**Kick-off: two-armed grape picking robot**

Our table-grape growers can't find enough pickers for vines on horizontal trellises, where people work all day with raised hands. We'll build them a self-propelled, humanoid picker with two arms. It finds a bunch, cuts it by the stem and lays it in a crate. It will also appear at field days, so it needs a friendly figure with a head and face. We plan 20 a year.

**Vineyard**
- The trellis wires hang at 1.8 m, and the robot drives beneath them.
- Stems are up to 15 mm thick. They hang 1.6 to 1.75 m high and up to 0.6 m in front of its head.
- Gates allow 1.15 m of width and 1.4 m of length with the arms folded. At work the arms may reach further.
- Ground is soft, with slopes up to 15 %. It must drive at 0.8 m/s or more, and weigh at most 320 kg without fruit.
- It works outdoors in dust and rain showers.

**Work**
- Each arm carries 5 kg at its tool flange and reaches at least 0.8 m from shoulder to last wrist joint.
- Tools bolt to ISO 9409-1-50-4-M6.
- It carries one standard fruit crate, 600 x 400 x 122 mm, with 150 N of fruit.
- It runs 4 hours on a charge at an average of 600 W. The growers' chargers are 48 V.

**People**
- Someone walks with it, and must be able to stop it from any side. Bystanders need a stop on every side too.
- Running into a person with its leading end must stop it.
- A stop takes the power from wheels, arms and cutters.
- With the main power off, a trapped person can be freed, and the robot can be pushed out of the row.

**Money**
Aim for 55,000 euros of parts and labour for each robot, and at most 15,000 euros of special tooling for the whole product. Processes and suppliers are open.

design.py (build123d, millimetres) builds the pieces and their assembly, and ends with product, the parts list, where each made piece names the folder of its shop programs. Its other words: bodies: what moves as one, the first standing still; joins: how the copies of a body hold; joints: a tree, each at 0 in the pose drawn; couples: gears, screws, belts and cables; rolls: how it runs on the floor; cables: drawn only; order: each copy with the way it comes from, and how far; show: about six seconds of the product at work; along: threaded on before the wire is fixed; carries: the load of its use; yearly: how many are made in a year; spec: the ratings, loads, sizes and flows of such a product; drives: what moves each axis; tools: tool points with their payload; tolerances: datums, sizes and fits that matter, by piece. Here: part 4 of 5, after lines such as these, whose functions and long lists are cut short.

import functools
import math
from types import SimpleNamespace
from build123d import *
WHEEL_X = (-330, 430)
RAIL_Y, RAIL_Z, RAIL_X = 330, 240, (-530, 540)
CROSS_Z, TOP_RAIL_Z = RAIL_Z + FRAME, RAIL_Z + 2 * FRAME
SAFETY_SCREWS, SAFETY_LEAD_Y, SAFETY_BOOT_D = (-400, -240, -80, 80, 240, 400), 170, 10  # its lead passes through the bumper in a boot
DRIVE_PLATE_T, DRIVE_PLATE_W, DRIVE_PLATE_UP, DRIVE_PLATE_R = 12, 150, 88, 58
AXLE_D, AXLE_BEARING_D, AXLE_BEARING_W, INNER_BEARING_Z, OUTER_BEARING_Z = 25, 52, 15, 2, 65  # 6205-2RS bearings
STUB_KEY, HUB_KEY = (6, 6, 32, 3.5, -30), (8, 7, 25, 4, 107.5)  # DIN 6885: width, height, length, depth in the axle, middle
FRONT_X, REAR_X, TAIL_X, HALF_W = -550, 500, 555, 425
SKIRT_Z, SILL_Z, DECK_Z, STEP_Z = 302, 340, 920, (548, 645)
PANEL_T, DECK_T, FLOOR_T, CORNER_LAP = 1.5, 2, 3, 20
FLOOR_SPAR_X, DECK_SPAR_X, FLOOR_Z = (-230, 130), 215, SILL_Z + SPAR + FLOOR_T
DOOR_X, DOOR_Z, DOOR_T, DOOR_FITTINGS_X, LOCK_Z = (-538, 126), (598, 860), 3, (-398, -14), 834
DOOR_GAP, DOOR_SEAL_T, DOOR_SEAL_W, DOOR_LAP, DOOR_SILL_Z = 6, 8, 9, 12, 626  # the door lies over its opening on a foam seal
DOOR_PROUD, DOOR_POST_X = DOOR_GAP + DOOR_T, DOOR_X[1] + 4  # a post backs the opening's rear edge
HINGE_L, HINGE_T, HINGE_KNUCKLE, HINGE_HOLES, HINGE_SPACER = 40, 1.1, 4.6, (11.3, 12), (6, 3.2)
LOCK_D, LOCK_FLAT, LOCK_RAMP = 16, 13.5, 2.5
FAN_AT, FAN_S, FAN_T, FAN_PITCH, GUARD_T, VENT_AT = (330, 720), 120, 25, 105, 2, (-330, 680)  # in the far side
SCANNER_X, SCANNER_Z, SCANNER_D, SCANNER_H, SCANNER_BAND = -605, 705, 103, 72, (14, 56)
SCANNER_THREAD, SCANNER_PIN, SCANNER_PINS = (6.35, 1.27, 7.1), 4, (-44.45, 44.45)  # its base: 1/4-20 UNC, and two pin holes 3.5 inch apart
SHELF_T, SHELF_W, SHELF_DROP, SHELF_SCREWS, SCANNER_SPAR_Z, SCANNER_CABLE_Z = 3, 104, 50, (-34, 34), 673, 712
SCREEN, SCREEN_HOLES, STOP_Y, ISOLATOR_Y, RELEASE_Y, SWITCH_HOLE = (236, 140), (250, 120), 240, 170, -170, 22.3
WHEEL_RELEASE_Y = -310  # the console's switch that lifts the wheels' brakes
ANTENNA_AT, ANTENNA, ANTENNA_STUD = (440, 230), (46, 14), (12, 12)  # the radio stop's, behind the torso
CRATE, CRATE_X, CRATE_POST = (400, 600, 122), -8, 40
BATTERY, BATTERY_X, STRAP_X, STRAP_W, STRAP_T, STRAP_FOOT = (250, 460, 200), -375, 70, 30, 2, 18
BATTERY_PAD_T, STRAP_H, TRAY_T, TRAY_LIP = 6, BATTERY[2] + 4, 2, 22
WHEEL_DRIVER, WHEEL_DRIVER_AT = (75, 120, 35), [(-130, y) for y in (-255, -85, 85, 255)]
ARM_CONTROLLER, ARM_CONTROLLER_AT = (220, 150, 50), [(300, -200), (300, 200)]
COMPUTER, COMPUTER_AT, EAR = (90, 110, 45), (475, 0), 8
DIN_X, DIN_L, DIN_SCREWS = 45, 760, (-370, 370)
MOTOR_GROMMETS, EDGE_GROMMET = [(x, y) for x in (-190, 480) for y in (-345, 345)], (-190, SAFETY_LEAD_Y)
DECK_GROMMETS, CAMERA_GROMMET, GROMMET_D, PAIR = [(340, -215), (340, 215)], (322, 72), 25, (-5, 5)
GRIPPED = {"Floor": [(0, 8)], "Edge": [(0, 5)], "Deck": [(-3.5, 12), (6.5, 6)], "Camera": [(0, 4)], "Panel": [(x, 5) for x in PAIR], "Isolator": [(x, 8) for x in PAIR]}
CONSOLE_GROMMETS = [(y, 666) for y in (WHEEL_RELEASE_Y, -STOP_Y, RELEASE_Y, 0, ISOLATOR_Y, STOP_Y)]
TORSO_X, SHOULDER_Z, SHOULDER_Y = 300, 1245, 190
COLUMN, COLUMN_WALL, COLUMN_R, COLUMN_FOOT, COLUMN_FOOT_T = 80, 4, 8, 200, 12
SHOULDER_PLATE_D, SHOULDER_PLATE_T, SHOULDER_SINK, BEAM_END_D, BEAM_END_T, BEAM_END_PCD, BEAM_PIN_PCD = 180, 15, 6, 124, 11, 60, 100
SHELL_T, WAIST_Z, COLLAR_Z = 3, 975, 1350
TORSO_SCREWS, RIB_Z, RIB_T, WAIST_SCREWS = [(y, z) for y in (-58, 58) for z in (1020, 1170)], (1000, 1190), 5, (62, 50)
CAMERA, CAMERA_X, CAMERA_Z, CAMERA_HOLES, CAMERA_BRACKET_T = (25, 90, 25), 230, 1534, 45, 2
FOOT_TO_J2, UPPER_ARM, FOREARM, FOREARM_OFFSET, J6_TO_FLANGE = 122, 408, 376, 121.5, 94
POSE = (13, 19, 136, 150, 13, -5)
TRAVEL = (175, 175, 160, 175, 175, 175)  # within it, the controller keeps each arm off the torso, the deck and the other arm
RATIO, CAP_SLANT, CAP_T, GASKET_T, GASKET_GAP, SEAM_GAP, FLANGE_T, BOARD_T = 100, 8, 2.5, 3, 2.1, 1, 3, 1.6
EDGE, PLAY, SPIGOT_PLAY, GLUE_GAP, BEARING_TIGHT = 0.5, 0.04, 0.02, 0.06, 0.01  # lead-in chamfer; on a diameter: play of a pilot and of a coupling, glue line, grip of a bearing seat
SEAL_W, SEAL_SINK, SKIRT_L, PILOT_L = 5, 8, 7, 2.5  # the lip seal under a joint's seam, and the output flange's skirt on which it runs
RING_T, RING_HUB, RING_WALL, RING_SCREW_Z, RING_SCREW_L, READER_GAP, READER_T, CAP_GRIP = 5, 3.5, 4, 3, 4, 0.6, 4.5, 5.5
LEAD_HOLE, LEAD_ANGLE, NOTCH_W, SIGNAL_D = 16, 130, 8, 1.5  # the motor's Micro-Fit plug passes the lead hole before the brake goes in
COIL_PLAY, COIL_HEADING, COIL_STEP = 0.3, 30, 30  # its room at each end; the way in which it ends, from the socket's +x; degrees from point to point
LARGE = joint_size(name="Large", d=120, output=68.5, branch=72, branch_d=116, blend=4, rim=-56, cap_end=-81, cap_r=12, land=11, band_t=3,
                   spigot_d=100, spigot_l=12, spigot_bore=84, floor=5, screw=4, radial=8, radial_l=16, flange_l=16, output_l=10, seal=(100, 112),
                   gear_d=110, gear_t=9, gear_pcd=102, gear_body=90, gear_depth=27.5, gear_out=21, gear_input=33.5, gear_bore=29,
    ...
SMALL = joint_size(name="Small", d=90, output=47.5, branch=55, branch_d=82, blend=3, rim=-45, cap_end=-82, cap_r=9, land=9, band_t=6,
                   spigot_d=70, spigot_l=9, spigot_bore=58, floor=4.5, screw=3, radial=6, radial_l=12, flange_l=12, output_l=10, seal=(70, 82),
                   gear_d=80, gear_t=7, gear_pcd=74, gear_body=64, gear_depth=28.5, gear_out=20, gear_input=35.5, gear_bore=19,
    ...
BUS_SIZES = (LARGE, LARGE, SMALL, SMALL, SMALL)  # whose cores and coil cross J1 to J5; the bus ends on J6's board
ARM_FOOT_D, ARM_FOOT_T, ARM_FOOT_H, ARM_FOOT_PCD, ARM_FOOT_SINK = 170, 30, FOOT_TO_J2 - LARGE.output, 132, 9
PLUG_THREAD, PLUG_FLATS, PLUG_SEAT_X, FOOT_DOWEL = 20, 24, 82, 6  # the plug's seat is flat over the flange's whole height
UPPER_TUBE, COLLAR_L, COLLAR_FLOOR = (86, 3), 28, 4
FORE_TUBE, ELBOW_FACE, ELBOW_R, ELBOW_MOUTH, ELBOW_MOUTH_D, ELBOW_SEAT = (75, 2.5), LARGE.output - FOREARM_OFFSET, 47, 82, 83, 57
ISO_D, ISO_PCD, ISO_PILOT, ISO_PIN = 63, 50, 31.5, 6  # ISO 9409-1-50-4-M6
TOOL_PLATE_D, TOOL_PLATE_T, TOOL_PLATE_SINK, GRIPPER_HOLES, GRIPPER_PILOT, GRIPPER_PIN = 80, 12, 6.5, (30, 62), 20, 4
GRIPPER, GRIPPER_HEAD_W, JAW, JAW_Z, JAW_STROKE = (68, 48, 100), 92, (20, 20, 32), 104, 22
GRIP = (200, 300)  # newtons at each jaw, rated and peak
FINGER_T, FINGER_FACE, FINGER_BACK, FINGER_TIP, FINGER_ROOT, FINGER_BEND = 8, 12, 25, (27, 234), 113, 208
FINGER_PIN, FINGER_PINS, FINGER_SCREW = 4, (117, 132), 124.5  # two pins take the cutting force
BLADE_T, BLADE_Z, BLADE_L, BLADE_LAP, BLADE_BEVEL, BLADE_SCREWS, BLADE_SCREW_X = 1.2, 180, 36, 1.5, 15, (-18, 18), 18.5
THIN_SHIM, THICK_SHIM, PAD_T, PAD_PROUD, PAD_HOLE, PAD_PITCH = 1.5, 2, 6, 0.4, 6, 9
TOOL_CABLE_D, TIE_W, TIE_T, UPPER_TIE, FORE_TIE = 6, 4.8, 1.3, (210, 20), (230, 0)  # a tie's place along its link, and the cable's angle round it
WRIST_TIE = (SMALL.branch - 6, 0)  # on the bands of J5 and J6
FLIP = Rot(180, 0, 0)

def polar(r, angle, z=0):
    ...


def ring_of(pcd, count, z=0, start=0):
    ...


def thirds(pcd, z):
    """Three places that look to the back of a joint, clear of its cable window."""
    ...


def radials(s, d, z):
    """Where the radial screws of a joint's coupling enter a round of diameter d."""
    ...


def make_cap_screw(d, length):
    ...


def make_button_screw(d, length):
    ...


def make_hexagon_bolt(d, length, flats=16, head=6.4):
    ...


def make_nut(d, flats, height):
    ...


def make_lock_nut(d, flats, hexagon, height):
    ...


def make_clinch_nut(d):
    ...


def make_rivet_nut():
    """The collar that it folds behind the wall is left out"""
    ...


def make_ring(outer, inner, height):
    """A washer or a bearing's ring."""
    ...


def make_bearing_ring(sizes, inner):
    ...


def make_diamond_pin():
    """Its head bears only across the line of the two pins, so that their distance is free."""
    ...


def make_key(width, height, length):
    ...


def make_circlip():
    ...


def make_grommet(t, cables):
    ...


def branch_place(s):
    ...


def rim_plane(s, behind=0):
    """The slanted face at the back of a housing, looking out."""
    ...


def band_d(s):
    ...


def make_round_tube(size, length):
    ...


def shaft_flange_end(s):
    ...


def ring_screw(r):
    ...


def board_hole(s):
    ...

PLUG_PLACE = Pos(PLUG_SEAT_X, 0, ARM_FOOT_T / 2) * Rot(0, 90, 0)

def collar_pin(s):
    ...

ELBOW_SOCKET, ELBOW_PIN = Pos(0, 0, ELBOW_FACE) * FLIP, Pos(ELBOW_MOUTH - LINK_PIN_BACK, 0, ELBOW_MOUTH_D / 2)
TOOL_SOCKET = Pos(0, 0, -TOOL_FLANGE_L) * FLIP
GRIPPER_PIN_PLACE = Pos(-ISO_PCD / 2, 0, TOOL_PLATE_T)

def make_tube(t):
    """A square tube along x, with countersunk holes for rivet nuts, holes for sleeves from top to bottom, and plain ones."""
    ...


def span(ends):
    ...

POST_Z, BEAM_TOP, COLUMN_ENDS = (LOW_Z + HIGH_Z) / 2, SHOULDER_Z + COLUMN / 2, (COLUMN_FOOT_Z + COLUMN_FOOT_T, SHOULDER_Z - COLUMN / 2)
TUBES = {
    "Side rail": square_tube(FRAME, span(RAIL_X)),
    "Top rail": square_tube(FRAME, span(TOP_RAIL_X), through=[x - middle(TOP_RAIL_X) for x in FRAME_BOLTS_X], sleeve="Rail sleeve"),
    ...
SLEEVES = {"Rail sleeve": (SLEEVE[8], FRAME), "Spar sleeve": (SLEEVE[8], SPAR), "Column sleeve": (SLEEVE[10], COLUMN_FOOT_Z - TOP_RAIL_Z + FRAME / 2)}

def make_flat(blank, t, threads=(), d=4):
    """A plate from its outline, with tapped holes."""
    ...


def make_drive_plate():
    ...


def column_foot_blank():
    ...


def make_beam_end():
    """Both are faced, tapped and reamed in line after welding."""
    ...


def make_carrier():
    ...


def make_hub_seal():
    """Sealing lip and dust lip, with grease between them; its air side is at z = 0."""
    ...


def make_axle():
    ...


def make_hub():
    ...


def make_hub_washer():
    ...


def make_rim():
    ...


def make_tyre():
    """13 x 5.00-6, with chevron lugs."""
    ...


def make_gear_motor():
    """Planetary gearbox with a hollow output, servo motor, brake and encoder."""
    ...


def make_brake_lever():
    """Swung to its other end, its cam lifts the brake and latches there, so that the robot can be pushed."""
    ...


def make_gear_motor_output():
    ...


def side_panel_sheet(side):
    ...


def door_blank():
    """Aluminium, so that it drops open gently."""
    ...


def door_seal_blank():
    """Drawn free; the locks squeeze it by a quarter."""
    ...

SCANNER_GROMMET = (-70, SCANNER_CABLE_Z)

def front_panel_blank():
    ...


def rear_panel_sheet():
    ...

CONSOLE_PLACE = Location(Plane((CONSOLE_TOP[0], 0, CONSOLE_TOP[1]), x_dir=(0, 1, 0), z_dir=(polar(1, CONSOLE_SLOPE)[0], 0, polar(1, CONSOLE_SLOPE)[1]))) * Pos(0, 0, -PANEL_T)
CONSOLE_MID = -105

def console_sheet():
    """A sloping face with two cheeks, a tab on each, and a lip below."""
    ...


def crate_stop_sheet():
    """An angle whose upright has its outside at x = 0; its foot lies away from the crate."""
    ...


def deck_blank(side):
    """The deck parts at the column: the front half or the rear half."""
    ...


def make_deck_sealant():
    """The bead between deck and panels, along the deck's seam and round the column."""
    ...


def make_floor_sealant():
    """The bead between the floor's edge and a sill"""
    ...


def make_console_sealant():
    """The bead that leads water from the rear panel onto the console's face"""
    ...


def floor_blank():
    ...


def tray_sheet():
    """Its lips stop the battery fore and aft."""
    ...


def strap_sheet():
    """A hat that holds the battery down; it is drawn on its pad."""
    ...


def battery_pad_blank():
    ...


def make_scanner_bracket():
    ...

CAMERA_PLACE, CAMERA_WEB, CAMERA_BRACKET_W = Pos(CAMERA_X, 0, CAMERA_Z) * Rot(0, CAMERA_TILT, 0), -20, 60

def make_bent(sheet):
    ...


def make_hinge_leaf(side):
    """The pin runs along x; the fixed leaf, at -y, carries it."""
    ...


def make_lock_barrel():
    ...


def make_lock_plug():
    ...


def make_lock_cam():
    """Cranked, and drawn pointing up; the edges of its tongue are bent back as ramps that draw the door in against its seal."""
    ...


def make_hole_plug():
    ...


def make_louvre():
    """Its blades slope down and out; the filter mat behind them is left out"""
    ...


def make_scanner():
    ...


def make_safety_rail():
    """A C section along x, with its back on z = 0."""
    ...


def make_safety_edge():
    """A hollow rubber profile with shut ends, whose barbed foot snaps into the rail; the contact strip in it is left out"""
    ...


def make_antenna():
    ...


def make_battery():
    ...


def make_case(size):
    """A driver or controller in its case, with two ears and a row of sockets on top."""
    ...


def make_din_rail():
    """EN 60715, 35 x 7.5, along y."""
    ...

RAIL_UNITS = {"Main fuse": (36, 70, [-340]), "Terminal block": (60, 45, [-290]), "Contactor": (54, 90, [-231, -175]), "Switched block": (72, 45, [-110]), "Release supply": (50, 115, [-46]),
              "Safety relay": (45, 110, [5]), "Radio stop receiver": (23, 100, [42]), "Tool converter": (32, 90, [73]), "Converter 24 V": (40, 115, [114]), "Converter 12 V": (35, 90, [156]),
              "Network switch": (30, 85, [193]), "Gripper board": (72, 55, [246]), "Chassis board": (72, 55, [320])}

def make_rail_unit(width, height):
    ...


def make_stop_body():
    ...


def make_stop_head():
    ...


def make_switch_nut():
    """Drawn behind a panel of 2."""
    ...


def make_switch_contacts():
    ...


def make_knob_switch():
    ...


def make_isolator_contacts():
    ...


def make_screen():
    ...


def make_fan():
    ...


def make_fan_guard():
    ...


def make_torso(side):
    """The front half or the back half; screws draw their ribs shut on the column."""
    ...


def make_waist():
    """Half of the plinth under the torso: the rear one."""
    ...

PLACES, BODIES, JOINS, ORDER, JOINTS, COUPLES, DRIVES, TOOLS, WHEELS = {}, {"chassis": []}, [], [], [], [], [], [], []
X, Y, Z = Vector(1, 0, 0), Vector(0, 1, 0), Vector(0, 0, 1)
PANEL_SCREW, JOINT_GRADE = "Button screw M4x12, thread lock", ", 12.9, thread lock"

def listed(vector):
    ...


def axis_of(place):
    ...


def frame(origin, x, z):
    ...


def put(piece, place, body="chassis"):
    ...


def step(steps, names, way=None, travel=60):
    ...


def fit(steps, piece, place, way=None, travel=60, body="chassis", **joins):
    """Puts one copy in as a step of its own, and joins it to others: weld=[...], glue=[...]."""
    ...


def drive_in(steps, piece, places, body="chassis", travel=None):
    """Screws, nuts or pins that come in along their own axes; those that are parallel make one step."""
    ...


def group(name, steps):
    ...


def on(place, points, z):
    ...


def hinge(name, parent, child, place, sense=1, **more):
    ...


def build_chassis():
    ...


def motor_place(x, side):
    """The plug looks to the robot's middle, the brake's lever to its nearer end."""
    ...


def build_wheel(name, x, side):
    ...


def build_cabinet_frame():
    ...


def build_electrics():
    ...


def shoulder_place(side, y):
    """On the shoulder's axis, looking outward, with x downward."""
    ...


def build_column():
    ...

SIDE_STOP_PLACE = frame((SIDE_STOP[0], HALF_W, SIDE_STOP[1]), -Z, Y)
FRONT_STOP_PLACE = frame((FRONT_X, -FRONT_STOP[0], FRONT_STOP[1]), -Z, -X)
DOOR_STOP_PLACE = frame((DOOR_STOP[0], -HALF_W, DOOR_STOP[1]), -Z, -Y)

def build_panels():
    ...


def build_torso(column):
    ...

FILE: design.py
def build_joint(name, s, place, fixed, moving, socket, coiled):
    """One joint, built aside: its housing is on the body "fixed", its output on the body "moving", where the flange enters the given socket."""
    size, out, rotor, mate = s.name + " ", axis_of(place), name + " rotor", socket * FLIP
    at = lambda z: place * Pos(0, 0, z)
    gear, steps = at(s.seat), []
    reducer = put(size + "reducer", gear, fixed), put(size + "reducer output", mate * Pos(0, 0, s.seat - s.output), moving), put(size + "reducer input", gear, rotor)
    step(steps, reducer)
    shaft = fit(steps, size + "motor shaft", place, -out, 20, rotor)
    drive_in(steps, f"Screw M3x{s.in_l}{JOINT_GRADE}", [place * p * FLIP for p in ring_of(s.in_pcd, 6, shaft_flange_end(s))], rotor)
    magnets = fit(steps, size + "motor rotor", at(s.stack_end), -out, 60, rotor, glue=[shaft])
    seat = at(s.wall_front - s.bearing[2])
    rings = put(size + "bearing outer ring", seat, fixed), put(size + "bearing inner ring", seat, rotor)
    step(steps, rings, -out, 30)
    JOINS.append([rings[1], shaft, "press"])
    drive_line = group(name + " drive line", steps)
    steps = []
    flange = fit(steps, size + "output flange", mate, body=moving)
    tube = fit(steps, size + "cable tube", place, -out, 20, moving, press=[flange])
    output = group(name + " output", steps)

    steps = []
    housing = fit(steps, size + "housing", place, body=fixed)
    stator = fit(steps, size + "motor stator", at(s.stack_end), out, 90, fixed, glue=[housing])
    step(steps, drive_line, out, 120)
    drive_in(steps, f"Screw M{s.screw}x{s.flange_l}{JOINT_GRADE}", [place * p for p in ring_of(s.gear_pcd, 12, s.seat + s.gear_t)], fixed, 35)
    fit(steps, size + "lip seal", at(s.seal_seat + SEAL_W) * FLIP, out, 15, fixed, press=[housing])
    step(steps, output, out, 140)
    drive_in(steps, f"Screw M{s.screw}x{s.output_l}{JOINT_GRADE}", [mate * p for p in ring_of(s.out_pcd, 12, s.floor - FLANGE_T)], moving, 25)
    if coiled:  # the ring is bedded in neutral silicone, an elastic bond
        fit(steps, size + "chafe ring", mate * Pos(0, 0, s.floor - FLANGE_T), out, 20, moving, glue=[flange])
    step(steps, (put(size + "brake", at(s.wall_back), fixed), put(size + "brake disc", at(s.wall_back), rotor)), -out, 55)

    def ring(piece, face, r, body):
        """A ring carries no load: its set screw is tightened to 0.15 N m only, and the thread lock keeps it."""
        fit(steps, size + piece, face, -out, 30, body)
        drive_in(steps, f"Set screw M3x{RING_SCREW_L}, thread lock", [face * ring_screw(r + RING_SCREW_L)], body)

    ring("motor encoder ring", at(s.reader_front + READER_GAP) * Rot(0, 0, s.ring_turn), s.flats / 2, rotor)
    aside = []
    reader = fit(aside, size + "encoder reader", at(s.brake_end), body=fixed)
    rings = put(size + "tube bearing outer ring", at(s.reader_end), fixed), put(size + "tube bearing inner ring", at(s.reader_end), moving)
    step(aside, rings, -out, 10)
    JOINS.extend([[rings[0], reader, "press"], [rings[1], tube, "press"]])
    step(steps, group(name + " reader", aside), -out, 40)
    drive_in(steps, f"Screw M3x{s.brake_screw}{JOINT_GRADE}", [place * p for p in thirds(s.brake_pcd, s.reader_screws)], fixed, 55)
    ring("output encoder ring", at(s.reader_end - READER_GAP) * Rot(0, 180, 0), (s.tube_bearing[0] - PLAY / 2) / 2, moving)
    drive_in(steps, f"Standoff M3x{s.posts[0]}", [place * p for p in thirds(s.post_pcd, s.wall_back)], fixed, 55)
    fit(steps, size + "drive board", at(s.board) * FLIP, -out, 30, fixed)
    drive_in(steps, f"Standoff M3x{s.posts[1]}", [place * p for p in thirds(s.post_pcd, s.board - BOARD_T)], fixed, 25)
    # The reducers' ratings; the large one bears 140 N m as a lasting load, which its motor gives (2.4 N m x 100 x 0.7 = 168).
    # J1 and J2 need under 50 N m on average while picking, and about 140 to hold the arm right out with tool and 5 kg.
    DRIVES.append({"joint": name, "by": [stator, magnets], "brake": True, **({"rated": 87, "peak": 204, "speed": 150} if s is LARGE else {"rated": 24, "peak": 54, "speed": 180})})
    return group(name, steps), reducer


def shut_joint(s, place, fixed):
    """Gasket and cap go on last, when the bus is plugged in."""
    out = axis_of(place)
    fit(ORDER, s.name + " gasket", place * rim_plane(s, (GASKET_GAP - GASKET_T) / 2).location, -out, 40, fixed)
    fit(ORDER, s.name + " cap", place, -out, 45, fixed)
    drive_in(ORDER, "Screw M3x10, thread lock", [place * p for p in thirds(s.post_pcd, s.post_end - CAP_GRIP)], fixed, 18)


def couple(steps, s, socket, body):
    """The radial screws of a coupling, and the band that hides them. At 3.5 N m (M4) and 1.5 N m (M3) they draw the socket onto the spigot, which then holds by friction."""
    drive_in(steps, f"Sunk screw M{s.screw}x{s.radial_l}, 10.9, thread lock", [socket * p for p in radials(s, s.rebate_d, -s.land / 2)], body, 60)
    band = put(s.name + " band", socket, body)
    steps.append({"put": [band], "in_place": "opened"})
    return band


def pinned(steps, socket, place, body):
    """The pin that clocks a tube in its socket goes in flush while the glue is wet."""
    fit(steps, "Dowel 4x8", place * Pos(0, 0, -8.3), axis_of(place), 12, body, press=[socket])


def arm_frames(side, q):
    """The places of the six joints, the elbow and the tool flange."""
    j1 = frame((TORSO_X, side * (SHOULDER_Y + FOOT_TO_J2), SHOULDER_Z), X, Y * side) * Rot(0, 0, q[0]) * FLIP
    j2 = j1 * Pos(LARGE.branch + LARGE.output, 0, 0) * Rot(0, -90, 0) * Rot(0, 0, 180 + q[1])
    j3 = j2 * Pos(UPPER_ARM, 0, 0) * Rot(0, 0, 180)
    elbow = j3 * Pos(0, 0, FOREARM_OFFSET) * Rot(0, 0, 180 + q[2])
    j4 = elbow * Pos(FOREARM, 0, 0) * Rot(0, 180, 0)
    j5 = j4 * Rot(0, 0, q[3]) * Pos(0, 0, SMALL.output + SMALL.branch) * Rot(0, 90, 0)
    j6 = j5 * Rot(0, 0, q[4]) * Pos(0, 0, SMALL.output + SMALL.branch) * Rot(0, 90, 0)
    return (j1, j2, j3, j4, j5, j6), elbow, j6 * Rot(0, 0, q[5]) * Pos(0, 0, J6_TO_FLANGE)


LINKS = ("shoulder", "upper arm", "forearm", "wrist 1", "wrist 2", "tool")
ARMS = {}


def build_arm(arm, side):
    q = [-side * angle for angle in POSE]
    q[5] += 90 * (1 + side)
    joints, elbow, tool = arm_frames(side, q)
    links, foot, out = ["chassis", *(f"{arm} {link}" for link in LINKS)], shoulder_place(side, SHOULDER_Y), Y * side
    sizes = [LARGE] * 3 + [SMALL] * 3
    branch = [place * branch_place(s) for place, s in zip(joints, sizes)]
    sockets = [foot * Pos(0, 0, ARM_FOOT_H), branch[0], elbow * ELBOW_SOCKET, branch[4], branch[5], tool * TOOL_SOCKET]
    ARMS[arm] = SimpleNamespace(side=side, joints=joints, elbow=elbow, tool=tool, links=links, foot=foot, sizes=sizes, sockets=sockets)
    units = []
    for k, (place, s) in enumerate(zip(joints, sizes)):
        name, (fixed, moving) = f"{arm} J{k + 1}", (links[k + 1], links[k]) if k < 2 else (links[k], links[k + 1])
        unit, reducer = build_joint(name, s, place, fixed, moving, sockets[k], coiled=k < len(BUS_SIZES))
        units.append(unit)
        hinge(name, links[k], links[k + 1], place * Pos(0, 0, s.output - FLANGE_T - 10), -1 if k == 0 else 1,
              range=[-TRAVEL[k] - q[k] * (k < 5), TRAVEL[k] - q[k] * (k < 5)])
        hinge(name + " rotor", fixed, name + " rotor", place)
        COUPLES.append({"follows": name + " rotor", "drive": name, "ratio": RATIO if k == 1 else -RATIO, "between": [reducer[2], reducer[1]], "unit": True})

    def mount(unit, s, socket, body, holder, toward, steps=ORDER):
        step(steps, unit, axis_of(socket) * toward, 30)
        band = couple(steps, s, socket, body)
        JOINS.append([band, holder, "press"])
        return band

    housing = lambda k: f"{sizes[k].name} housing-{len(PLACES[sizes[k].name + ' housing']) - 2 + k % 3}"
    for pin in drive_in(ORDER, "Dowel 6x20", [foot * p for p in ring_of(BEAM_PIN_PCD, 2, -SHOULDER_PLATE_T - 10)]):
        JOINS.append([pin, f"Beam end-{1 + (side > 0)}", "press"])
    plate = fit(ORDER, "Shoulder plate", foot * Pos(0, 0, -SHOULDER_PLATE_T), out)
    drive_in(ORDER, "Screw M8x20, 10.9, thread lock", [foot * p for p in ring_of(BEAM_END_PCD, 4, -SHOULDER_SINK, 45)])
    for pin in drive_in(ORDER, "Dowel 6x20", [foot * p for p in ring_of(ARM_FOOT_PCD, 2, -10, 90)]):
        JOINS.append([pin, plate, "press"])
    steps = []
    base = fit(steps, "Arm foot", foot)
    drive_in(steps, "Arm plug", [foot * PLUG_PLACE])  # on the bench, where a spanner has room
    step(ORDER, group(arm + " foot", steps), out)
    drive_in(ORDER, "Screw M8x35, 10.9, thread lock", [foot * p for p in ring_of(ARM_FOOT_PCD, 4, ARM_FOOT_T - ARM_FOOT_SINK, 45)])
    steps, along = [], Plane(joints[1]).x_dir
    tube = fit(steps, "Upper arm tube", branch[1] * Pos(0, 0, COLLAR_FLOOR), body=links[2])
    for socket, way in ((branch[1], -along), (branch[2], along)):
        pinned(steps, fit(steps, "Upper arm collar", socket * FLIP, way, 30, links[2], glue=[tube]), socket * FLIP * collar_pin(LARGE), links[2])
    upper_arm, steps = group(arm + " upper arm tube", steps), [{"put": [units[1]]}]
    mount(upper_arm, LARGE, branch[1], links[2], housing(1), 1, steps)
    mount(units[0], LARGE, sockets[1], links[1], housing(0), -1, steps)
    mount(group(arm + " shoulder joints", steps), LARGE, sockets[0], links[0], base, 1)
    mount(units[2], LARGE, branch[2], links[2], housing(2), -1)

    steps, along = [], Plane(elbow).x_dir
    bend = fit(steps, "Elbow", elbow, body=links[3])
    tube = fit(steps, "Forearm tube", elbow * frame((ELBOW_SEAT, 0, 0), Z, X), along, 30, links[3], glue=[bend])
    pinned(steps, bend, elbow * ELBOW_PIN, links[3])
    ring = put("Elbow ring", elbow * frame((ELBOW_MOUTH + 1, 0, 0), Z, X), links[3])
    steps.append({"put": [ring], "in_place": "opened"})  # stretched and slid on
    JOINS.append([ring, tube, "press"])
    pinned(steps, fit(steps, "Wrist collar", branch[3] * FLIP, along, 30, links[3], glue=[tube]), branch[3] * FLIP * collar_pin(SMALL), links[3])
    mount(group(arm + " forearm tube", steps), LARGE, sockets[2], links[3], bend, -1)
    bands = {k: mount(units[k], SMALL, branch[k], links[k], housing(k), -1) for k in (3, 4, 5)}
    for k, (place, s) in enumerate(zip(joints, sizes)):
        shut_joint(s, place, links[k + (k < 2)])
    flange = put("Tool flange", tool, links[6])
    mount(flange, SMALL, sockets[5], links[6], flange, -1)
    TOOLS.append({"on": flange, "at": listed(tool.position), "payload_kg": 5})
    build_tool(arm, tool, links[6], flange)
    for piece, holder, place, (x, angle), body in (("Upper arm tie", f"Upper arm tube-{len(ARMS)}", joints[1], UPPER_TIE, links[2]), ("Forearm tie", tube, elbow, FORE_TIE, links[3]),
                                                   *(("Wrist tie", bands[k], joints[k], WRIST_TIE, links[k]) for k in (4, 5))):
        tie = put(piece, place * Pos(x, 0, 0) * Rot(0, 90, 0) * Rot(0, 0, -side * (90 + angle)), body)
        ORDER.append({"put": [tie], "in_place": "tied"})
        JOINS.append([tie, holder, "tie"])


def build_tool(arm, tool, body, flange):
    out, up, jaws = axis_of(tool), Plane(tool).y_dir, []
    fit(ORDER, "Dowel 6x12", tool * Pos(ISO_PCD / 2, 0, -6), out, 20, body, press=[flange])
    plate = fit(ORDER, "Tool plate", tool, out, 20, body)
    fit(ORDER, "Dowel 4x8", tool * GRIPPER_PIN_PLACE * Pos(0, 0, -4), out, 12, body, press=[plate])
    drive_in(ORDER, "Screw M6x14, thread lock", [tool * p for p in ring_of(ISO_PCD, 4, TOOL_PLATE_T - TOOL_PLATE_SINK, 45)], body)
    case = put("Gripper", tool, body)
    for side, name in ((1, arm + " jaw"), (-1, arm + " counter jaw")):
        jaws.append(put("Gripper" + name[len(arm):], tool * Rot(0, 0, 90 - 90 * side) * Pos(JAW_STROKE, 0, 0), name))
        JOINTS.append({"name": name, "type": "slide", "on": body, "moves": name, "at": listed((tool * Pos(0, 0, JAW_Z)).position),
                       "axis": listed(Plane(tool).x_dir * -side), "range": [0, JAW_STROKE]})
    step(ORDER, (case, *jaws), out)
    drive_in(ORDER, "Screw M4x16, thread lock", on(tool, [(x * GRIPPER_HOLES[0] / 2, y * GRIPPER_HOLES[1] / 2) for x in (-1, 1) for y in (-1, 1)], TOOL_PLATE_T + 6), body)
    COUPLES.append({"follows": arm + " counter jaw", "drive": arm + " jaw", "ratio": 1, "between": jaws[::-1], "unit": True})
    DRIVES.append({"joint": arm + " jaw", "by": [case, jaws[0]], "rated": 2 * GRIP[0], "peak": 2 * GRIP[1], "speed": 50})  # the one motor drives both jaws
    top = JAW[1] / 2 + FINGER_T
    for side, name, stack in ((1, arm + " jaw", (("Blade", BLADE_T, -1), ("Thick shim", THICK_SHIM, 1), ("Blade", BLADE_T, 1))),
                              (-1, arm + " counter jaw", (("Thin shim", THIN_SHIM, 1), ("Blade", BLADE_T, 1)))):
        flat = lambda y, z, face: tool * frame((side * JAW_STROKE, y, z), X * side, Y * face)
        over_jaw = lambda y, z: flat(y, z, 1) * Pos(1 + JAW[0] / 2, 0, 0)
        JOINS.extend([pin, jaws[side < 0], "press"] for pin in drive_in(ORDER, "Dowel 4x16", [over_jaw(top - 16.5, z) for z in FINGER_PINS], name))
        finger = fit(ORDER, "Finger", flat(top if side > 0 else top - FINGER_T, 0, -side), up, 20, name)
        drive_in(ORDER, "Screw M4x16, thread lock", [over_jaw(top, FINGER_SCREW)], name)
        fit(ORDER, "Pad", flat(top - FINGER_T + 1 + PAD_T * (side > 0), BLADE_Z, -side), -up, 20, name, glue=[finger])
        y = top
        for piece, t, face in stack:
            fit(ORDER, piece, flat(y + t * (face < 0), BLADE_Z, face), up, 20, name)
            y += t
        drive_in(ORDER, "Screw M3x10, thread lock", [flat(y, BLADE_Z + z, 1) * Pos(BLADE_SCREW_X, 0, 0) for z in BLADE_SCREWS], name)


def build_load():
    crate = fit(ORDER, "Crate", Pos(CRATE_X, 0, DECK_Z), Z, rests=["Front deck-1"])
    for size, x, y in TUBS:
        place = Pos(x, y, DECK_Z + 4)
        tub = fit(ORDER, size + " tub", place, Z, 130, rests=[crate])
        fit(ORDER, size + " tub lid", place, Z, 20, rests=[tub])


TUBS = [("Tall", -38, -104), ("Low", 94, -212), ("Low", -30, 40)]
build_chassis()
for end, wheel_x in zip(("front", "rear"), WHEEL_X):
    for hand, wheel_side in (("left", -1), ("right", 1)):
        build_wheel(f"{end} {hand} wheel", wheel_x, wheel_side)
build_cabinet_frame()
build_electrics()
torso_column = build_column()
build_panels()
build_torso(torso_column)
build_arm("left", -1)
build_arm("right", 1)
build_load()


# ==== Cables
# In the cabinet each is drawn by itself, with all its cores as one, and without ducts and ties

CABLES, TERMINALS, BEND = [], {}, 3.8  # the least bend radius, in diameters


def cable(d, corners, colour="black", radius=None):
    """A cable along straight legs between (body, point) corners, each rounded to the radius, or to its own (body, point, radius), as far as its legs allow."""
    points = [Vector(corner[1]) for corner in corners]
    legs = [b - a for a, b in zip(points, points[1:])]
    turns = [0, *(math.tan(math.radians(a.get_angle(b) / 2)) for a, b in zip(legs, legs[1:])), 0]
    through = [(corners[0][0], points[0], legs[0])]
    for k in range(1, len(legs)):
        a, b = legs[k - 1].normalized(), legs[k].normalized()
        r = min(*corners[k][2:] or [radius or max(BEND * d, 3 / (turns[k] + 1e-9))], *(legs[j].length / (turns[j] + turns[j + 1] + 1e-9) for j in (k - 1, k)))
        arc = [(points[k] - a * r * turns[k], a), (points[k] + (b - a).normalized() * r * (math.hypot(1, turns[k]) - 1), a + b), (points[k] + b * r * turns[k], b)] if turns[k] > 0.01 else [(points[k], a)]
        through += [(corners[k][0], point, way) for point, way in (arc if turns[k] > 0.35 else arc[::2]) if (point - through[-1][1]).length > 1]
    through = through[:len(through) - ((through[-1][1] - points[-1]).length < 1)] + [(corners[-1][0], points[-1], legs[-1])]
    CABLES.append({"d": d, "finish": colour + " rubber", "through": [[body, [round(v, 2) for v in point], listed(way.normalized())] for body, point, way in through]})


def local(body, place, *points):
    return [(body, (place * Pos(point)).position) for point in points]


def still(*points):
    return [("chassis", point) for point in points]


CORES = (1, -1, 0)  # plus, minus, and the signal lead with CAN and the brake release
GH_TOP, ARCH, MICRO_FIT_TOP, MICRO_FIT_AXIS, MICRO_FIT_L = 4.2, 12.2, 10, 4, 14  # heights over a drive board; from a lying socket's middle to its plug's end
BUS_RISE_Y, LEAD_RISE_X = 22, -24  # where the bus and the motor's lead come up through the large board's notches


def at_socket(s, name, height):
    """Over a socket on a drive board's top or, with a negative height, under one on its back."""
    x, y = s.sockets[name]
    return Vector(x, -y, s.board - height - BOARD_T * (height > 0))


def at_notch(s, aside, z, r=None):
    return (Rot(0, 0, -s.notch_angle) * Pos(r or s.notch_r, aside, z)).position


def over_notch(s, name, aside):
    """A thin lead from its upright socket to the notch."""
    return [at_socket(s, name, GH_TOP), at_socket(s, name, ARCH), at_notch(s, aside, s.board - BOARD_T - ARCH)]


def shaft_run(s, place, fixed, core, wires):
    """From a socket that lies on the board and looks to its middle, into the cable tube."""
    if not core:
        top = at_socket(s, "shaft CAN", ARCH)
        x, y, _ = Vector(top.X, top.Y).normalized() * (board_hole(s) / 2 - 2.5)
        return local(fixed, place, at_socket(s, "shaft CAN", GH_TOP), top, (x, y, top.Z), (x, y, s.wall_back))
    x, y, z = at_socket(s, "shaft bus" if wires is s else "wrist bus", wires.plug.axis)
    mouth, down = (math.hypot(x, y) - wires.plug.length / 2, core * wires.plug.pitch / 2), (-0.3 * wires.core, core * 0.55 * wires.core)
    return local(fixed, place * Rot(0, 0, math.degrees(math.atan2(y, x))), (*mouth, z), (*down, z), (*down, s.wall_back))


def branch_run(s, place, fixed, core):
    """From the large board's top through its notch, or from the small one's back, then through the window and the cable way onto the branch's axis."""
    bend = s.branch - s.spigot_l - 1
    if not core:
        return local(fixed, place, *over_notch(s, "branch CAN", 0), at_notch(s, 0, s.wall_back - 12), (*s.can_way, s.wall_back - 6), (bend, 0, 1.1 * s.core))
    aside = core * s.plug.pitch / 2
    if s is LARGE:
        x, y, z = at_socket(s, "branch bus", s.plug.axis) + X * aside
        start = (x, y - s.plug.length / 2, z), (x, -BUS_RISE_Y, z), (x, -BUS_RISE_Y, s.wall_back - 20), (s.window_x + 2, -aside, s.wall_back - 2)
    else:
        x, _, z = at_socket(s, "branch bus", -s.plug.height)
        start = (x, aside, z), (x, aside, s.wall_back - 2)
    return local(fixed, place, *start, (bend, math.copysign(0.55 * s.core, start[-1][1]), 0))


def coil_path(s, core, wires):
    """One lead as (point, radius) on the output flange: from the cable tube's wall, level over the chafe ring, then rising round the axis; the thin signal lead
    makes one turn more. It is drawn as it lies at the middle of the joint's range"""
    lane, clear, bend, level = wires.lanes[core], wires.core / 2 + COIL_PLAY, BEND * wires.core, wires.coil[0][1] // COIL_STEP
    arcs = wires.coil if core else [*wires.coil[:3], (wires.coil[2][0], 360), *wires.coil[3:]]
    radii = [radius + lane for radius, angle in arcs for _ in range(angle // COIL_STEP)]
    heading, rise = COIL_HEADING - COIL_STEP * len(radii), (span(wires.coil_room) - 2 * clear) / (len(radii) - level)
    x, y, z = wires.coil_start[0], wires.coil_start[1] - lane, s.coil_room[0] + clear
    wall = -math.sqrt((wires.tube[0] / 2 - wires.tube[1] - clear) ** 2 - y ** 2)
    knee, point = (Vector(along, y, z).rotate(Axis.Z, heading) for along in (wall, x))
    path = [(knee - Z * 1.5 * bend, bend), (knee, bend)]
    for k, r in enumerate(radii):
        leg, up = r * math.tan(math.radians(COIL_STEP / 2)), rise / 2 * (k >= level)
        path.append((point + Vector(polar(leg, heading, up)), r))
        heading += COIL_STEP
        point = path[-1][0] + Vector(polar(leg, heading, up))
    return path + [(point + Vector(polar(leg, heading)), bend)]


def joint_run(s, place, fixed, moving, socket, wires, core):
    """Across a joint: from its board through the cable tube, which turns round the loose leads, and through the coil.
    The coil's inner end goes with the board, its outer end with the link on the output flange."""
    mate = socket * FLIP
    runs, coils = {c: shaft_run(s, place, fixed, c, wires) for c in CORES}, {c: coil_path(s, c, wires) for c in CORES}
    back, front = {c: Plane(mate).to_local_coords(runs[c][-1][1]) for c in CORES}, {c: coils[c][0][0] for c in CORES}
    lay = (back[1] - back[-1]).get_signed_angle(front[1] - front[-1], Z)
    in_tube = [(back[core] * (1 - t) + front[core].rotate(Axis.Z, -lay) * t).rotate(Axis.Z, lay * t) for t in (0.2, 0.4, 0.6, 0.8)]
    coil = [(fixed if k < len(coils[core]) / 2 else moving, (mate * Pos(point)).position, r) for k, (point, r) in enumerate(coils[core])]
    return runs[core] + local(fixed, mate, *in_tube) + coil


def tail_run(s, place, fixed, core):
    """From the board, as far as the notch like a branch run, to the floor of the cable way, where the next joint's coil ends."""
    return branch_run(s, place, fixed, core)[:-3 if core and s is LARGE else -2] + local(fixed, place, *s.tails[core])


def joint_leads(s, place, body):
    if s is LARGE:
        x, y, z = at_socket(s, "motor", MICRO_FIT_AXIS)
        end = (LEAD_RISE_X, y, s.board + 13), (LEAD_RISE_X, y, z), (x - MICRO_FIT_L, y, z)
    else:
        x, y, z = at_socket(s, "motor", -MICRO_FIT_TOP)
        end = (x, y, s.wall_back - 9), (x, y, z)
    cable(s.lead, local(body, place, *(polar(s.lead_r, LEAD_ANGLE, z) for z in (s.stack_end - s.winding, s.wall_back - 9)), *end), "yellow")
    for name, aside, z in (("brake", 2, s.brake_end + 3), ("encoder", -2, s.reader_front - READER_T / 2)):
        cable(SIGNAL_D, local(body, place, *over_notch(s, name, aside), at_notch(s, aside, z), at_notch(s, aside, z, math.sqrt(s.brake_d ** 2 / 4 - aside ** 2))), "grey")


def under_tie(d, tie, *along):
    """Points of the tool cable where a tie holds it on a tube or band of this diameter."""
    y, z, _ = polar((d + TOOL_CABLE_D) / 2, tie[1])
    return [(tie[0] + x, y, z) for x in along]


def tool_cable(arm):
    """From the deck to the gripper, with a slack loop between each two ties. A loop's length, and what it needs when it lies taut round the housings
    at the worst end of the range: shoulder 930 and 860, elbow 680 and 600, J4 345 and 300, J5 250 and 205, J6 375 and 330."""
    j, links, side = arm.joints, arm.links, arm.side
    along = lambda link, place, *points: local(links[link], place, *((x, -side * y, z) for x, y, z in points))
    on_band = under_tie(band_d(SMALL), WRIST_TIE, 26, 0, -30)
    shoulder = [(312, 174, 1050), (302, 166, 1168), (250, 208, 1128), (262, 270, 1106), (278, 338, 1150), (378, 262, 1172), (372, 236, 1300), (385, 275, 1356)]
    return (still(*((x, side * y, z) for x, y, z in shoulder[:4])) + local(links[1], Pos(), *((x, side * y, z) for x, y, z in shoulder[4:]))
            + along(2, j[1], (95, 66, 25), *under_tie(UPPER_TUBE[0], UPPER_TIE, -45, 0, 45), (295, 55, -15), (305, 20, -85), (370, 25, -115), (372, 72, -65), (365, 72, 20), (345, 30, 72))
            + along(3, arm.elbow, (25, 72, -10), (95, 85, 5), (140, 62, 0), *under_tie(FORE_TUBE[0], FORE_TIE, -45, 0, 35))
            + along(3, j[3], (70, 50, 0), polar(61, 85, -20), polar(58, 130, -35), polar(58, 175, -30), polar(60, 218, -12))
            + along(4, j[4], *on_band, (15, 52, -72), (-38, 50, -72), (-38, 49, -10))
            + along(5, j[5], *on_band, polar(78, 125, 5), polar(91, 170, 25), polar(94, 212, 65))
            + local(links[6], arm.tool, (28 * side, -92, 15), (0, -72, 40), (0, -GRIPPER[1] / 2 - 10, 40)))


def wire_arm(arm):
    j, links, side = arm.joints, arm.links, arm.side
    fixed, moving = [links[k + (k < 2)] for k in range(6)], [links[k + (k >= 2)] for k in range(6)]
    for core, colour in zip(CORES, ("red", "black", "grey")):
        over = [joint_run(*joint, core) for joint in zip(arm.sizes, j, fixed, moving, arm.sockets, BUS_SIZES)]
        branch, tail = ([run(*joint, core) for joint in zip(arm.sizes, j, fixed)] for run in (branch_run, tail_run))
        thick, thin, y, z = (LARGE.core if core else SIGNAL_D), (SMALL.core if core else SIGNAL_D), 2.3 * core, 4 * (not core)
        cable(thick, over[0] + local("chassis", arm.foot, (LARGE.spigot_bore / 2 - y / 2, -y - z, ARM_FOOT_T / 2 + z), (PLUG_SEAT_X - 10, -y, ARM_FOOT_T / 2 + z)), colour)
        cable(thick, over[1] + tail[0][::-1], colour)
        cable(thick, branch[1] + local(links[2], j[1], (0.26 * UPPER_ARM, -y, z), (0.38 * UPPER_ARM, 28, y + 2 * z), (0.62 * UPPER_ARM, -28, y + 2 * z), (0.74 * UPPER_ARM, y, z)) + branch[2][::-1], colour)
        cable(thin, over[2] + local(links[3], arm.elbow, (ELBOW_R, y, z), (0.3 * FOREARM, y, z), (FOREARM / 2, 20 + y, z), (0.7 * FOREARM, y, z)) + branch[3][::-1], colour)
        for k in (3, 4):
            cable(thin, over[k] + tail[k + 1][::-1], colour)
    for joint in zip(arm.sizes, j, fixed):
        joint_leads(*joint)

    (x, y), plug = DECK_GROMMETS[side > 0], (arm.foot * PLUG_PLACE * Pos(0, 0, 56)).position
    socket, (thick, thin) = terminal(f"Arm controller {side}"), (off for off, _ in GRIPPED["Deck"])
    cable(GRIPPED["Deck"][0][1], still(socket, (*socket[:2], 700), (x, y + thick * side, 820), (x, y + thick * side, DECK_Z + 45), (plug.X, plug.Y, plug.Z - 45), plug), radius=120)
    socket, y = terminal("Gripper board"), y + thin * side
    cable(TOOL_CABLE_D, still(socket, (*socket[:2], 840 + 10 * side), (x, y, 840 + 10 * side), (x, y, DECK_Z - 10), (x, y, 985)) + tool_cable(arm), radius=150)


UNITS = {**{f"Wheel driver {k}": (at, WHEEL_DRIVER) for k, at in enumerate(WHEEL_DRIVER_AT)}, "Computer": (COMPUTER_AT, COMPUTER),
         **{f"Arm controller {side}": (at, ARM_CONTROLLER) for side, at in zip((-1, 1), ARM_CONTROLLER_AT)}}


def terminal(unit):
    """The next free terminal on top of a unit in the cabinet."""
    k = TERMINALS[unit] = TERMINALS.get(unit, -1) + 1
    if unit in UNITS:
        (x, y), size = UNITS[unit]
        return (x, y + (k % 3 - 1) * size[1] / 4 + (0, -1, 1)[k // 3] * size[1] / 11, FLOOR_Z + size[2] + 10)
    name, _, copy = unit.partition("-")
    width, height, places = RAIL_UNITS[name]
    return (DIN_X - 18 + 12 * (k % 4), places[int(copy or 1) - 1] + 12 * (k // 4) - 6 * (width // 15 - 1) + 2 * (k % 4) - 3, FLOOR_Z + height)


LEVELS = [524]  # the height up to which wires lie


def wire(d, unit, to, colour="black"):
    """Up from a terminal, across at a level of its own and past the column, then down to another unit, or on along the given corners."""
    a, z, rest = terminal(unit), LEVELS[-1] + d / 2, [terminal(to)] if isinstance(to, str) else to
    b = rest[0]
    LEVELS.append(LEVELS[-1] + d + 1)
    y = a[1] + (b[1] - a[1]) * (TORSO_X - a[0]) / (b[0] - a[0]) if min(a[0], b[0]) < TORSO_X - COLUMN / 2 and max(a[0], b[0]) > TORSO_X else COLUMN
    cable(d, still(a, (*a[:2], z), *[(TORSO_X + x, math.copysign(COLUMN - 10, y), z) for x in (-50, 50)] * (abs(y) < COLUMN), (*b[:2], z), *rest), colour)


def to_console(y, across):
    """Through a grommet of the rear panel to a switch's terminal, or to the screen's back."""
    place, z = CONSOLE_PLACE * Pos(y + across, CONSOLE_MID, PANEL_T), CONSOLE_GROMMETS[0][1]
    start, way = ((place * Pos(0, -19, -39)).position, -Plane(place).y_dir) if y else ((place * Pos(0, -45, -20)).position, -axis_of(place))
    return [(REAR_X - 65, y + across, z), start + way * (z - start.Z) / way.Z, start]


def wire_cabinet():
    for unit, y, colour in (("Main fuse", -30, "red"), ("Terminal block", 30, "black")):
        post, end = Vector(BATTERY_X + BATTERY[0] / 2 + 16, y, FLOOR_Z + TRAY_T + BATTERY[2] - 40), terminal(unit)
        cable(8, still(post, post + X * 30, (*end[:2], post.Z), end), colour)
    drivers, controllers = [f"Wheel driver {k}" for k in range(4)], ["Arm controller -1", "Arm controller 1"]
    for a, b in (("Terminal block", "Contactor-1"), ("Contactor-1", "Contactor-2"), ("Contactor-2", "Switched block")):
        wire(8, a, b, "red")
    wire(8, "Terminal block", "Switched block")
    for d, units in ((7, drivers), (10, controllers), (5, ["Tool converter"])):
        for unit in units:
            wire(d, "Switched block", unit, "red")
    for unit in ("Converter 24 V", "Converter 12 V", "Release supply"):
        wire(5, "Terminal block", unit, "red")
    for a, b in (*(("Converter 24 V", unit) for unit in ("Safety relay", "Radio stop receiver", "Network switch", "Chassis board")), ("Converter 12 V", "Computer"), ("Tool converter", "Gripper board"),
                 *(("Safety relay", unit) for unit in ("Contactor-1", "Contactor-2", "Chassis board")), *(("Release supply", unit) for unit in controllers)):
        wire(4, a, b, "blue")
    wire(5, "Safety relay", "Radio stop receiver", "yellow")
    wire(3, "Radio stop receiver", [(*ANTENNA_AT, DECK_Z - ANTENNA_STUD[1])])
    for across in PAIR:
        wire(5, "Safety relay", [tuple((SIDE_STOP_PLACE * Pos(across, y, -39)).position) for y in (across - 70, -19)], "yellow")
        start, end = (SIDE_STOP_PLACE * Pos(across, 19, -39)).position, (FRONT_STOP_PLACE * Pos(across, -19, -39)).position
        cable(5, still(start, (end.X, start.Y, start.Z), end), "yellow")  # on to the front's button, in series
    boot, over = RAIL_X[0] + 5, CROSS_Z + 25
    wire(5, "Safety relay", [(*EDGE_GROMMET, over), (boot + 70, SAFETY_LEAD_Y, over), (boot + 30, SAFETY_LEAD_Y, RAIL_Z), (boot, SAFETY_LEAD_Y, RAIL_Z)], "yellow")
    for a, b in (*(("Network switch", unit) for unit in ("Computer", *controllers)), ("Gripper board", "Computer"), ("Chassis board", "Computer"), *(("Chassis board", unit) for unit in drivers)):
        wire(5, a, b, "grey")
    for across in PAIR:  # to the button in the door's side, and on to the console's nearer one, in series
        wire(5, "Safety relay", [tuple((DOOR_STOP_PLACE * Pos(across, y, -39)).position) for y in (across - 70, -19)], "yellow")
        start = (DOOR_STOP_PLACE * Pos(-across, 19, -39)).position
        cable(5, still(start, (REAR_X - 90, start.Y, start.Z), (REAR_X - 90, across - STOP_Y, CONSOLE_GROMMETS[0][1]), *to_console(-STOP_Y, across)[1:]), "yellow")
    for across in PAIR:
        wire(5, "Safety relay", to_console(STOP_Y, across), "yellow")
    for across in PAIR:
        wire(5, "Release supply", to_console(RELEASE_Y, across), "blue")
    for unit, across in zip(("Converter 12 V", "Computer"), PAIR):
        wire(5, unit, to_console(0, across))
    for unit, across in zip(("Main fuse", "Terminal block"), PAIR):
        wire(8, unit, to_console(ISOLATOR_Y, across), "red")
    for unit, dz in zip(("Converter 12 V", "Network switch"), PAIR):
        y, z = -SCANNER_GROMMET[0], SCANNER_CABLE_Z + dz
        wire(5, unit, [(FRONT_X + 75 + 3 * dz, y, z), (SCANNER_X, y, z), (SCANNER_X, SCANNER_D / 2, z)])
    y, z = HALF_W - PANEL_T - FAN_T / 2, FAN_AT[1] - FAN_S / 2
    for x, colour in ((FAN_AT[0] - 2, "red"), (FAN_AT[0] + 2, "black")):
        wire(2, "Converter 24 V", [(x, y - 50, z - 25), (x, y, z - 25), (x, y, z)], colour)
    for across in PAIR:
        wire(5, "Release supply", to_console(WHEEL_RELEASE_Y, across), "blue")
    wire(4, "Release supply", "Chassis board", "blue")
    socket, beam = terminal("Computer"), TORSO_X - COLUMN / 2
    plug = [(CAMERA_PLACE * Pos(x, CAMERA_BRACKET_W / 2 + 6, 0)).position for x in (65, CAMERA[0] / 2)]
    cable(4, still(socket, (*socket[:2], 560), (*CAMERA_GROMMET, 800), (*CAMERA_GROMMET, RIB_Z[0]), (beam - 15, 80, 1100), (beam - 15, 80, BEAM_TOP + 10), (TORSO_X - 14, 28, COLLAR_Z - 25),
                   (TORSO_X - 14, 28, 1390), (TORSO_X - 14, CAMERA_BRACKET_W / 2 + 6, 1430), *plug), radius=40)
    for driver, wheel_x, side in zip(drivers, (WHEEL_X[1], WHEEL_X[0], WHEEL_X[0], WHEEL_X[1]), (-1, -1, 1, 1)):
        socket, (plug, bend) = terminal(driver), ((motor_place(wheel_x, side) * Pos(0, y, -DRIVE_PLATE_T - 200)).position for y in (46, 86))
        x, y = min(MOTOR_GROMMETS, key=lambda hole: math.dist(hole, (wheel_x, side * RAIL_Y)))
        cable(8, still(socket, (*socket[:2], 510), *[(DIN_X - 90, y + 25 * side, 510)] * (x > 0), (x, y, 510), (x, y, SILL_Z + 10), (x - 60, y - 5 * side, CROSS_Z), (x - 60, y - 110 * side, CROSS_Z), (bend.X, bend.Y, CROSS_Z), bend, plug))


wire_cabinet()
for each_arm in ARMS.values():
    wire_arm(each_arm)


def arms_at(left, right):
    return {f"{arm} J{k + 1}": angle for arm, angles in (("left", left), ("right", right)) for k, angle in enumerate(angles)}


def jaws_at(closed):
    return {arm + " jaw": JAW_STROKE * closed for arm in ARMS}


SHOW = [{"move": {"roll": 300}, "seconds": 1},
        {"move": arms_at((25, 29, -59, -25, 25, 5), (-29, -32, 59, 23, -29, -5)), "seconds": 1.4}, {"move": jaws_at(True), "seconds": 0.5},
        {"move": arms_at((82, -9, 15, 5, 82, 5), (-62, -2, -6, 2, -51, -1)), "seconds": 1.5}, {"move": jaws_at(False), "seconds": 0.5},
        {"move": arms_at([0] * 6, [0] * 6), "seconds": 1.3}]


def copies(name, piece):
    return [place * piece for place in PLACES[name]]

if __name__ == "__main__":
    assembly = Compound(children=[
        *copies("Side rail", make_tube(TUBES["Side rail"])),  # Side rail
        *copies("Lower bumper", make_tube(TUBES["Lower bumper"])),  # Lower bumper
        *copies("Upper bumper", make_tube(TUBES["Upper bumper"])),  # Upper bumper
        *copies("Middle cross tube", make_tube(TUBES["Middle cross tube"])),  # Middle cross tube
        *copies("Rear cross tube", make_tube(TUBES["Rear cross tube"])),  # Rear cross tube
        *copies("Drive plate", make_drive_plate()),  # Drive plate
        *copies("Axle tie", make_tube(TUBES["Axle tie"])),  # Axle tie
        *copies("Top rail", make_tube(TUBES["Top rail"])),  # Top rail
        *copies("Rail sleeve", make_round_tube(*SLEEVES["Rail sleeve"])),  # Rail sleeve
        *copies("Column bearer", make_tube(TUBES["Column bearer"])),  # Column bearer
        *copies("Column sleeve", make_round_tube(*SLEEVES["Column sleeve"])),  # Column sleeve
        *copies("Safety edge rail", make_safety_rail()),  # Safety edge rail
        *copies("Safety edge", make_safety_edge()),  # Safety edge
        *copies("Hub carrier", make_carrier()),  # Hub carrier
        *copies("Hub seal", make_hub_seal()),  # Hub seal
        *copies("Axle bearing outer ring", make_bearing_ring((AXLE_D, AXLE_BEARING_D, AXLE_BEARING_W), False)),  # Axle bearing outer ring
        *copies("Axle bearing inner ring", make_bearing_ring((AXLE_D, AXLE_BEARING_D, AXLE_BEARING_W), True)),  # Axle bearing inner ring
        *copies("Axle", make_axle()),  # Axle
        *copies("Circlip", make_circlip()),  # Circlip
        *copies("Stub key", make_key(*STUB_KEY[:3])),  # Stub key
        *copies("Hub key", make_key(*HUB_KEY[:3])),  # Hub key
        *copies("Wheel gear motor", make_gear_motor()),  # Wheel gear motor
        *copies("Wheel gear motor output", make_gear_motor_output()),  # Wheel gear motor output
        *copies("Brake lever", make_brake_lever()),  # Brake lever
        *copies("Screw M6x35, thread lock", make_cap_screw(6, 35)),  # Screw M6x35, thread lock
        *copies("Wheel hub", make_hub()),  # Wheel hub
        *copies("Hub washer", make_hub_washer()),  # Hub washer
        *copies("Bolt M10x25, thread lock", make_hexagon_bolt(10, 25)),  # Bolt M10x25, thread lock
        *copies("Rim", make_rim()),  # Rim
        *copies("Tyre", make_tyre()),  # Tyre
        *copies("Bolt M10x16, thread lock", make_hexagon_bolt(10, 16)),  # Bolt M10x16, thread lock
        *copies("Sill tube", make_tube(TUBES["Sill tube"])),  # Sill tube
        *copies("Front spar", make_tube(TUBES["Front spar"])),  # Front spar
        *copies("Floor spar", make_tube(TUBES["Floor spar"])),  # Floor spar
        *copies("Spar sleeve", make_round_tube(*SLEEVES["Spar sleeve"])),  # Spar sleeve
        *copies("Tail spar", make_tube(TUBES["Tail spar"])),  # Tail spar
        *copies("Front post", make_tube(TUBES["Front post"])),  # Front post
        *copies("Rear post", make_tube(TUBES["Rear post"])),  # Rear post
        *copies("Door post", make_tube(TUBES["Door post"])),  # Door post
        *copies("Eave tube", make_tube(TUBES["Eave tube"])),  # Eave tube
        *copies("Seam bearer", make_tube(TUBES["Seam bearer"])),  # Seam bearer
        *copies("Scanner spar", make_tube(TUBES["Scanner spar"])),  # Scanner spar
        *copies("Deck bearer", make_tube(TUBES["Deck bearer"])),  # Deck bearer
        *copies("Deck spar", make_tube(TUBES["Deck spar"])),  # Deck spar
        *copies("Rivet nut M4", make_rivet_nut()),  # Rivet nut M4
        *copies("Floor", make_flat(floor_blank(), FLOOR_T)),  # Floor
        *copies("Clinch nut M4", make_clinch_nut(4)),  # Clinch nut M4
        *copies("Screw M8x90", make_cap_screw(8, 90)),  # Screw M8x90
        *copies("Nut M8", make_lock_nut(8, 13, 6.8, 9.2)),  # Nut M8
        *copies("Button screw M4x12, thread lock", make_button_screw(4, 12)),  # Button screw M4x12, thread lock
        *copies("Floor grommet", make_grommet(FLOOR_T, GRIPPED["Floor"])),  # Floor grommet
        *copies("Edge grommet", make_grommet(FLOOR_T, GRIPPED["Edge"])),  # Edge grommet
        *copies("Floor sealant", make_floor_sealant()),  # Floor sealant
        *copies("Battery tray", make_bent(tray_sheet())),  # Battery tray
        *copies("Battery", make_battery()),  # Battery
        *copies("Battery strap", make_bent(strap_sheet())),  # Battery strap
        *copies("Battery pad", make_flat(battery_pad_blank(), BATTERY_PAD_T)),  # Battery pad
        *copies("Button screw M4x10, thread lock", make_button_screw(4, 10)),  # Button screw M4x10, thread lock
        *copies("Wheel driver", make_case(WHEEL_DRIVER)),  # Wheel driver
        *copies("Button screw M4x8, thread lock", make_button_screw(4, 8)),  # Button screw M4x8, thread lock
        *copies("Arm controller", make_case(ARM_CONTROLLER)),  # Arm controller
        *copies("Computer", make_case(COMPUTER)),  # Computer
        *copies("Mounting rail", make_din_rail()),  # Mounting rail
        *copies("Main fuse", make_rail_unit(*RAIL_UNITS["Main fuse"][:2])),  # Main fuse
        *copies("Contactor", make_rail_unit(*RAIL_UNITS["Contactor"][:2])),  # Contactor
        *copies("Safety relay", make_rail_unit(*RAIL_UNITS["Safety relay"][:2])),  # Safety relay
        *copies("Radio stop receiver", make_rail_unit(*RAIL_UNITS["Radio stop receiver"][:2])),  # Radio stop receiver
        *copies("Release supply", make_rail_unit(*RAIL_UNITS["Release supply"][:2])),  # Release supply
        *copies("Converter 24 V", make_rail_unit(*RAIL_UNITS["Converter 24 V"][:2])),  # Converter 24 V
        *copies("Converter 12 V", make_rail_unit(*RAIL_UNITS["Converter 12 V"][:2])),  # Converter 12 V
        *copies("Terminal block", make_rail_unit(*RAIL_UNITS["Terminal block"][:2])),  # Terminal block
        *copies("Switched block", make_rail_unit(*RAIL_UNITS["Switched block"][:2])),  # Switched block
        *copies("Tool converter", make_rail_unit(*RAIL_UNITS["Tool converter"][:2])),  # Tool converter
        *copies("Network switch", make_rail_unit(*RAIL_UNITS["Network switch"][:2])),  # Network switch
        *copies("Gripper board", make_rail_unit(*RAIL_UNITS["Gripper board"][:2])),  # Gripper board
        *copies("Chassis board", make_rail_unit(*RAIL_UNITS["Chassis board"][:2])),  # Chassis board
        *copies("Column foot", make_flat(column_foot_blank(), COLUMN_FOOT_T)),  # Column foot
        *copies("Column", make_tube(TUBES["Column"])),  # Column
        *copies("Shoulder beam", make_tube(TUBES["Shoulder beam"])),  # Shoulder beam
        *copies("Beam end", make_beam_end()),  # Beam end
        *copies("Neck post", make_tube(TUBES["Neck post"])),  # Neck post
        *copies("Screw M10x100", make_cap_screw(10, 100)),  # Screw M10x100
        *copies("Nut M10", make_lock_nut(10, 16, 8.4, 11.4)),  # Nut M10
        *copies("Right panel", make_bent(side_panel_sheet(1))),  # Right panel
        *copies("Fan", make_fan()),  # Fan
        *copies("Fan guard", make_fan_guard()),  # Fan guard
        *copies("Filter louvre", make_louvre()),  # Filter louvre
        *copies("Button screw M4x40", make_button_screw(4, 40)),  # Button screw M4x40
        *copies("Button screw M4x12", make_button_screw(4, 12)),  # Button screw M4x12
        *copies("Nut M4", make_lock_nut(4, 7, 3.2, 5)),  # Nut M4
        *copies("Left panel", make_bent(side_panel_sheet(-1))),  # Left panel
        *copies("Clinch nut M3", make_clinch_nut(3)),  # Clinch nut M3
        *copies("Door", make_flat(door_blank(), DOOR_T)),  # Door
        *copies("Door seal", make_flat(door_seal_blank(), DOOR_SEAL_T)),  # Door seal
        *copies("Hinge spacer", make_ring(*HINGE_SPACER, DOOR_PROUD)),  # Hinge spacer
        *copies("Hinge fixed leaf", make_hinge_leaf(-1)),  # Hinge fixed leaf
        *copies("Hinge moving leaf", make_hinge_leaf(1)),  # Hinge moving leaf
        *copies("Button screw M3x16, thread lock", make_button_screw(3, 16)),  # Button screw M3x16, thread lock
        *copies("Button screw M3x6, thread lock", make_button_screw(3, 6)),  # Button screw M3x6, thread lock
        *copies("Button screw M3x5, thread lock", make_button_screw(3, 5)),  # Button screw M3x5, thread lock
        *copies("Lock plug", make_lock_plug()),  # Lock plug
        *copies("Lock barrel", make_lock_barrel()),  # Lock barrel
        *copies("Lock nut", make_nut(LOCK_D, 19, 2.5)),  # Lock nut
        *copies("Lock cam", make_lock_cam()),  # Lock cam
        *copies("Front panel", make_flat(front_panel_blank(), PANEL_T)),  # Front panel
        *copies("Hole plug", make_hole_plug()),  # Hole plug
        *copies("Scanner bracket", make_scanner_bracket()),  # Scanner bracket
        *copies("Diamond pin", make_diamond_pin()),  # Diamond pin
        *copies("Button screw M4x16, thread lock", make_button_screw(4, 16)),  # Button screw M4x16, thread lock
        *copies("Panel grommet", make_grommet(PANEL_T, GRIPPED["Panel"])),  # Panel grommet
        *copies("Scanner", make_scanner()),  # Scanner
        *copies("Scanner window", make_ring(SCANNER_D, SCANNER_D - 6, span(SCANNER_BAND))),  # Scanner window
        *copies("Scanner screw", make_cap_screw(SCANNER_THREAD[0], 9.5)),  # Scanner screw
        *copies("Rear panel", make_bent(rear_panel_sheet())),  # Rear panel
        *copies("Isolator grommet", make_grommet(PANEL_T, GRIPPED["Isolator"])),  # Isolator grommet
        *copies("Console", make_bent(console_sheet())),  # Console
        *copies("Touch screen", make_screen()),  # Touch screen
        *copies("Screw M3x8", make_cap_screw(3, 8)),  # Screw M3x8
        *copies("Stop button", make_stop_body()),  # Stop button
        *copies("Stop button head", make_stop_head()),  # Stop button head
        *copies("Stop button nut", make_switch_nut()),  # Stop button nut
        *copies("Stop button contacts", make_switch_contacts()),  # Stop button contacts
        *copies("Isolator", make_knob_switch()),  # Isolator
        *copies("Isolator nut", make_switch_nut()),  # Isolator nut
        *copies("Isolator contacts", make_isolator_contacts()),  # Isolator contacts
        *copies("Release switch", make_knob_switch()),  # Release switch
        *copies("Release switch nut", make_switch_nut()),  # Release switch nut
        *copies("Release switch contacts", make_switch_contacts()),  # Release switch contacts
        *copies("Console sealant", make_console_sealant()),  # Console sealant
        *copies("Front deck", make_flat(deck_blank(-1), DECK_T)),  # Front deck
        *copies("Rear deck", make_flat(deck_blank(1), DECK_T)),  # Rear deck
        *copies("Antenna", make_antenna()),  # Antenna
        *copies("Antenna nut", make_nut(ANTENNA_STUD[0], 17, 4)),  # Antenna nut
        *copies("Deck grommet", make_grommet(DECK_T, GRIPPED["Deck"])),  # Deck grommet
        *copies("Camera grommet", make_grommet(DECK_T, GRIPPED["Camera"])),  # Camera grommet
        *copies("Deck sealant", make_deck_sealant()),  # Deck sealant
        *copies("Crate stop", make_bent(crate_stop_sheet())),  # Crate stop
        *copies("Waist", make_waist()),  # Waist
        *copies("Chest shell", make_torso(-1)),  # Chest shell
        *copies("Back shell", make_torso(1)),  # Back shell
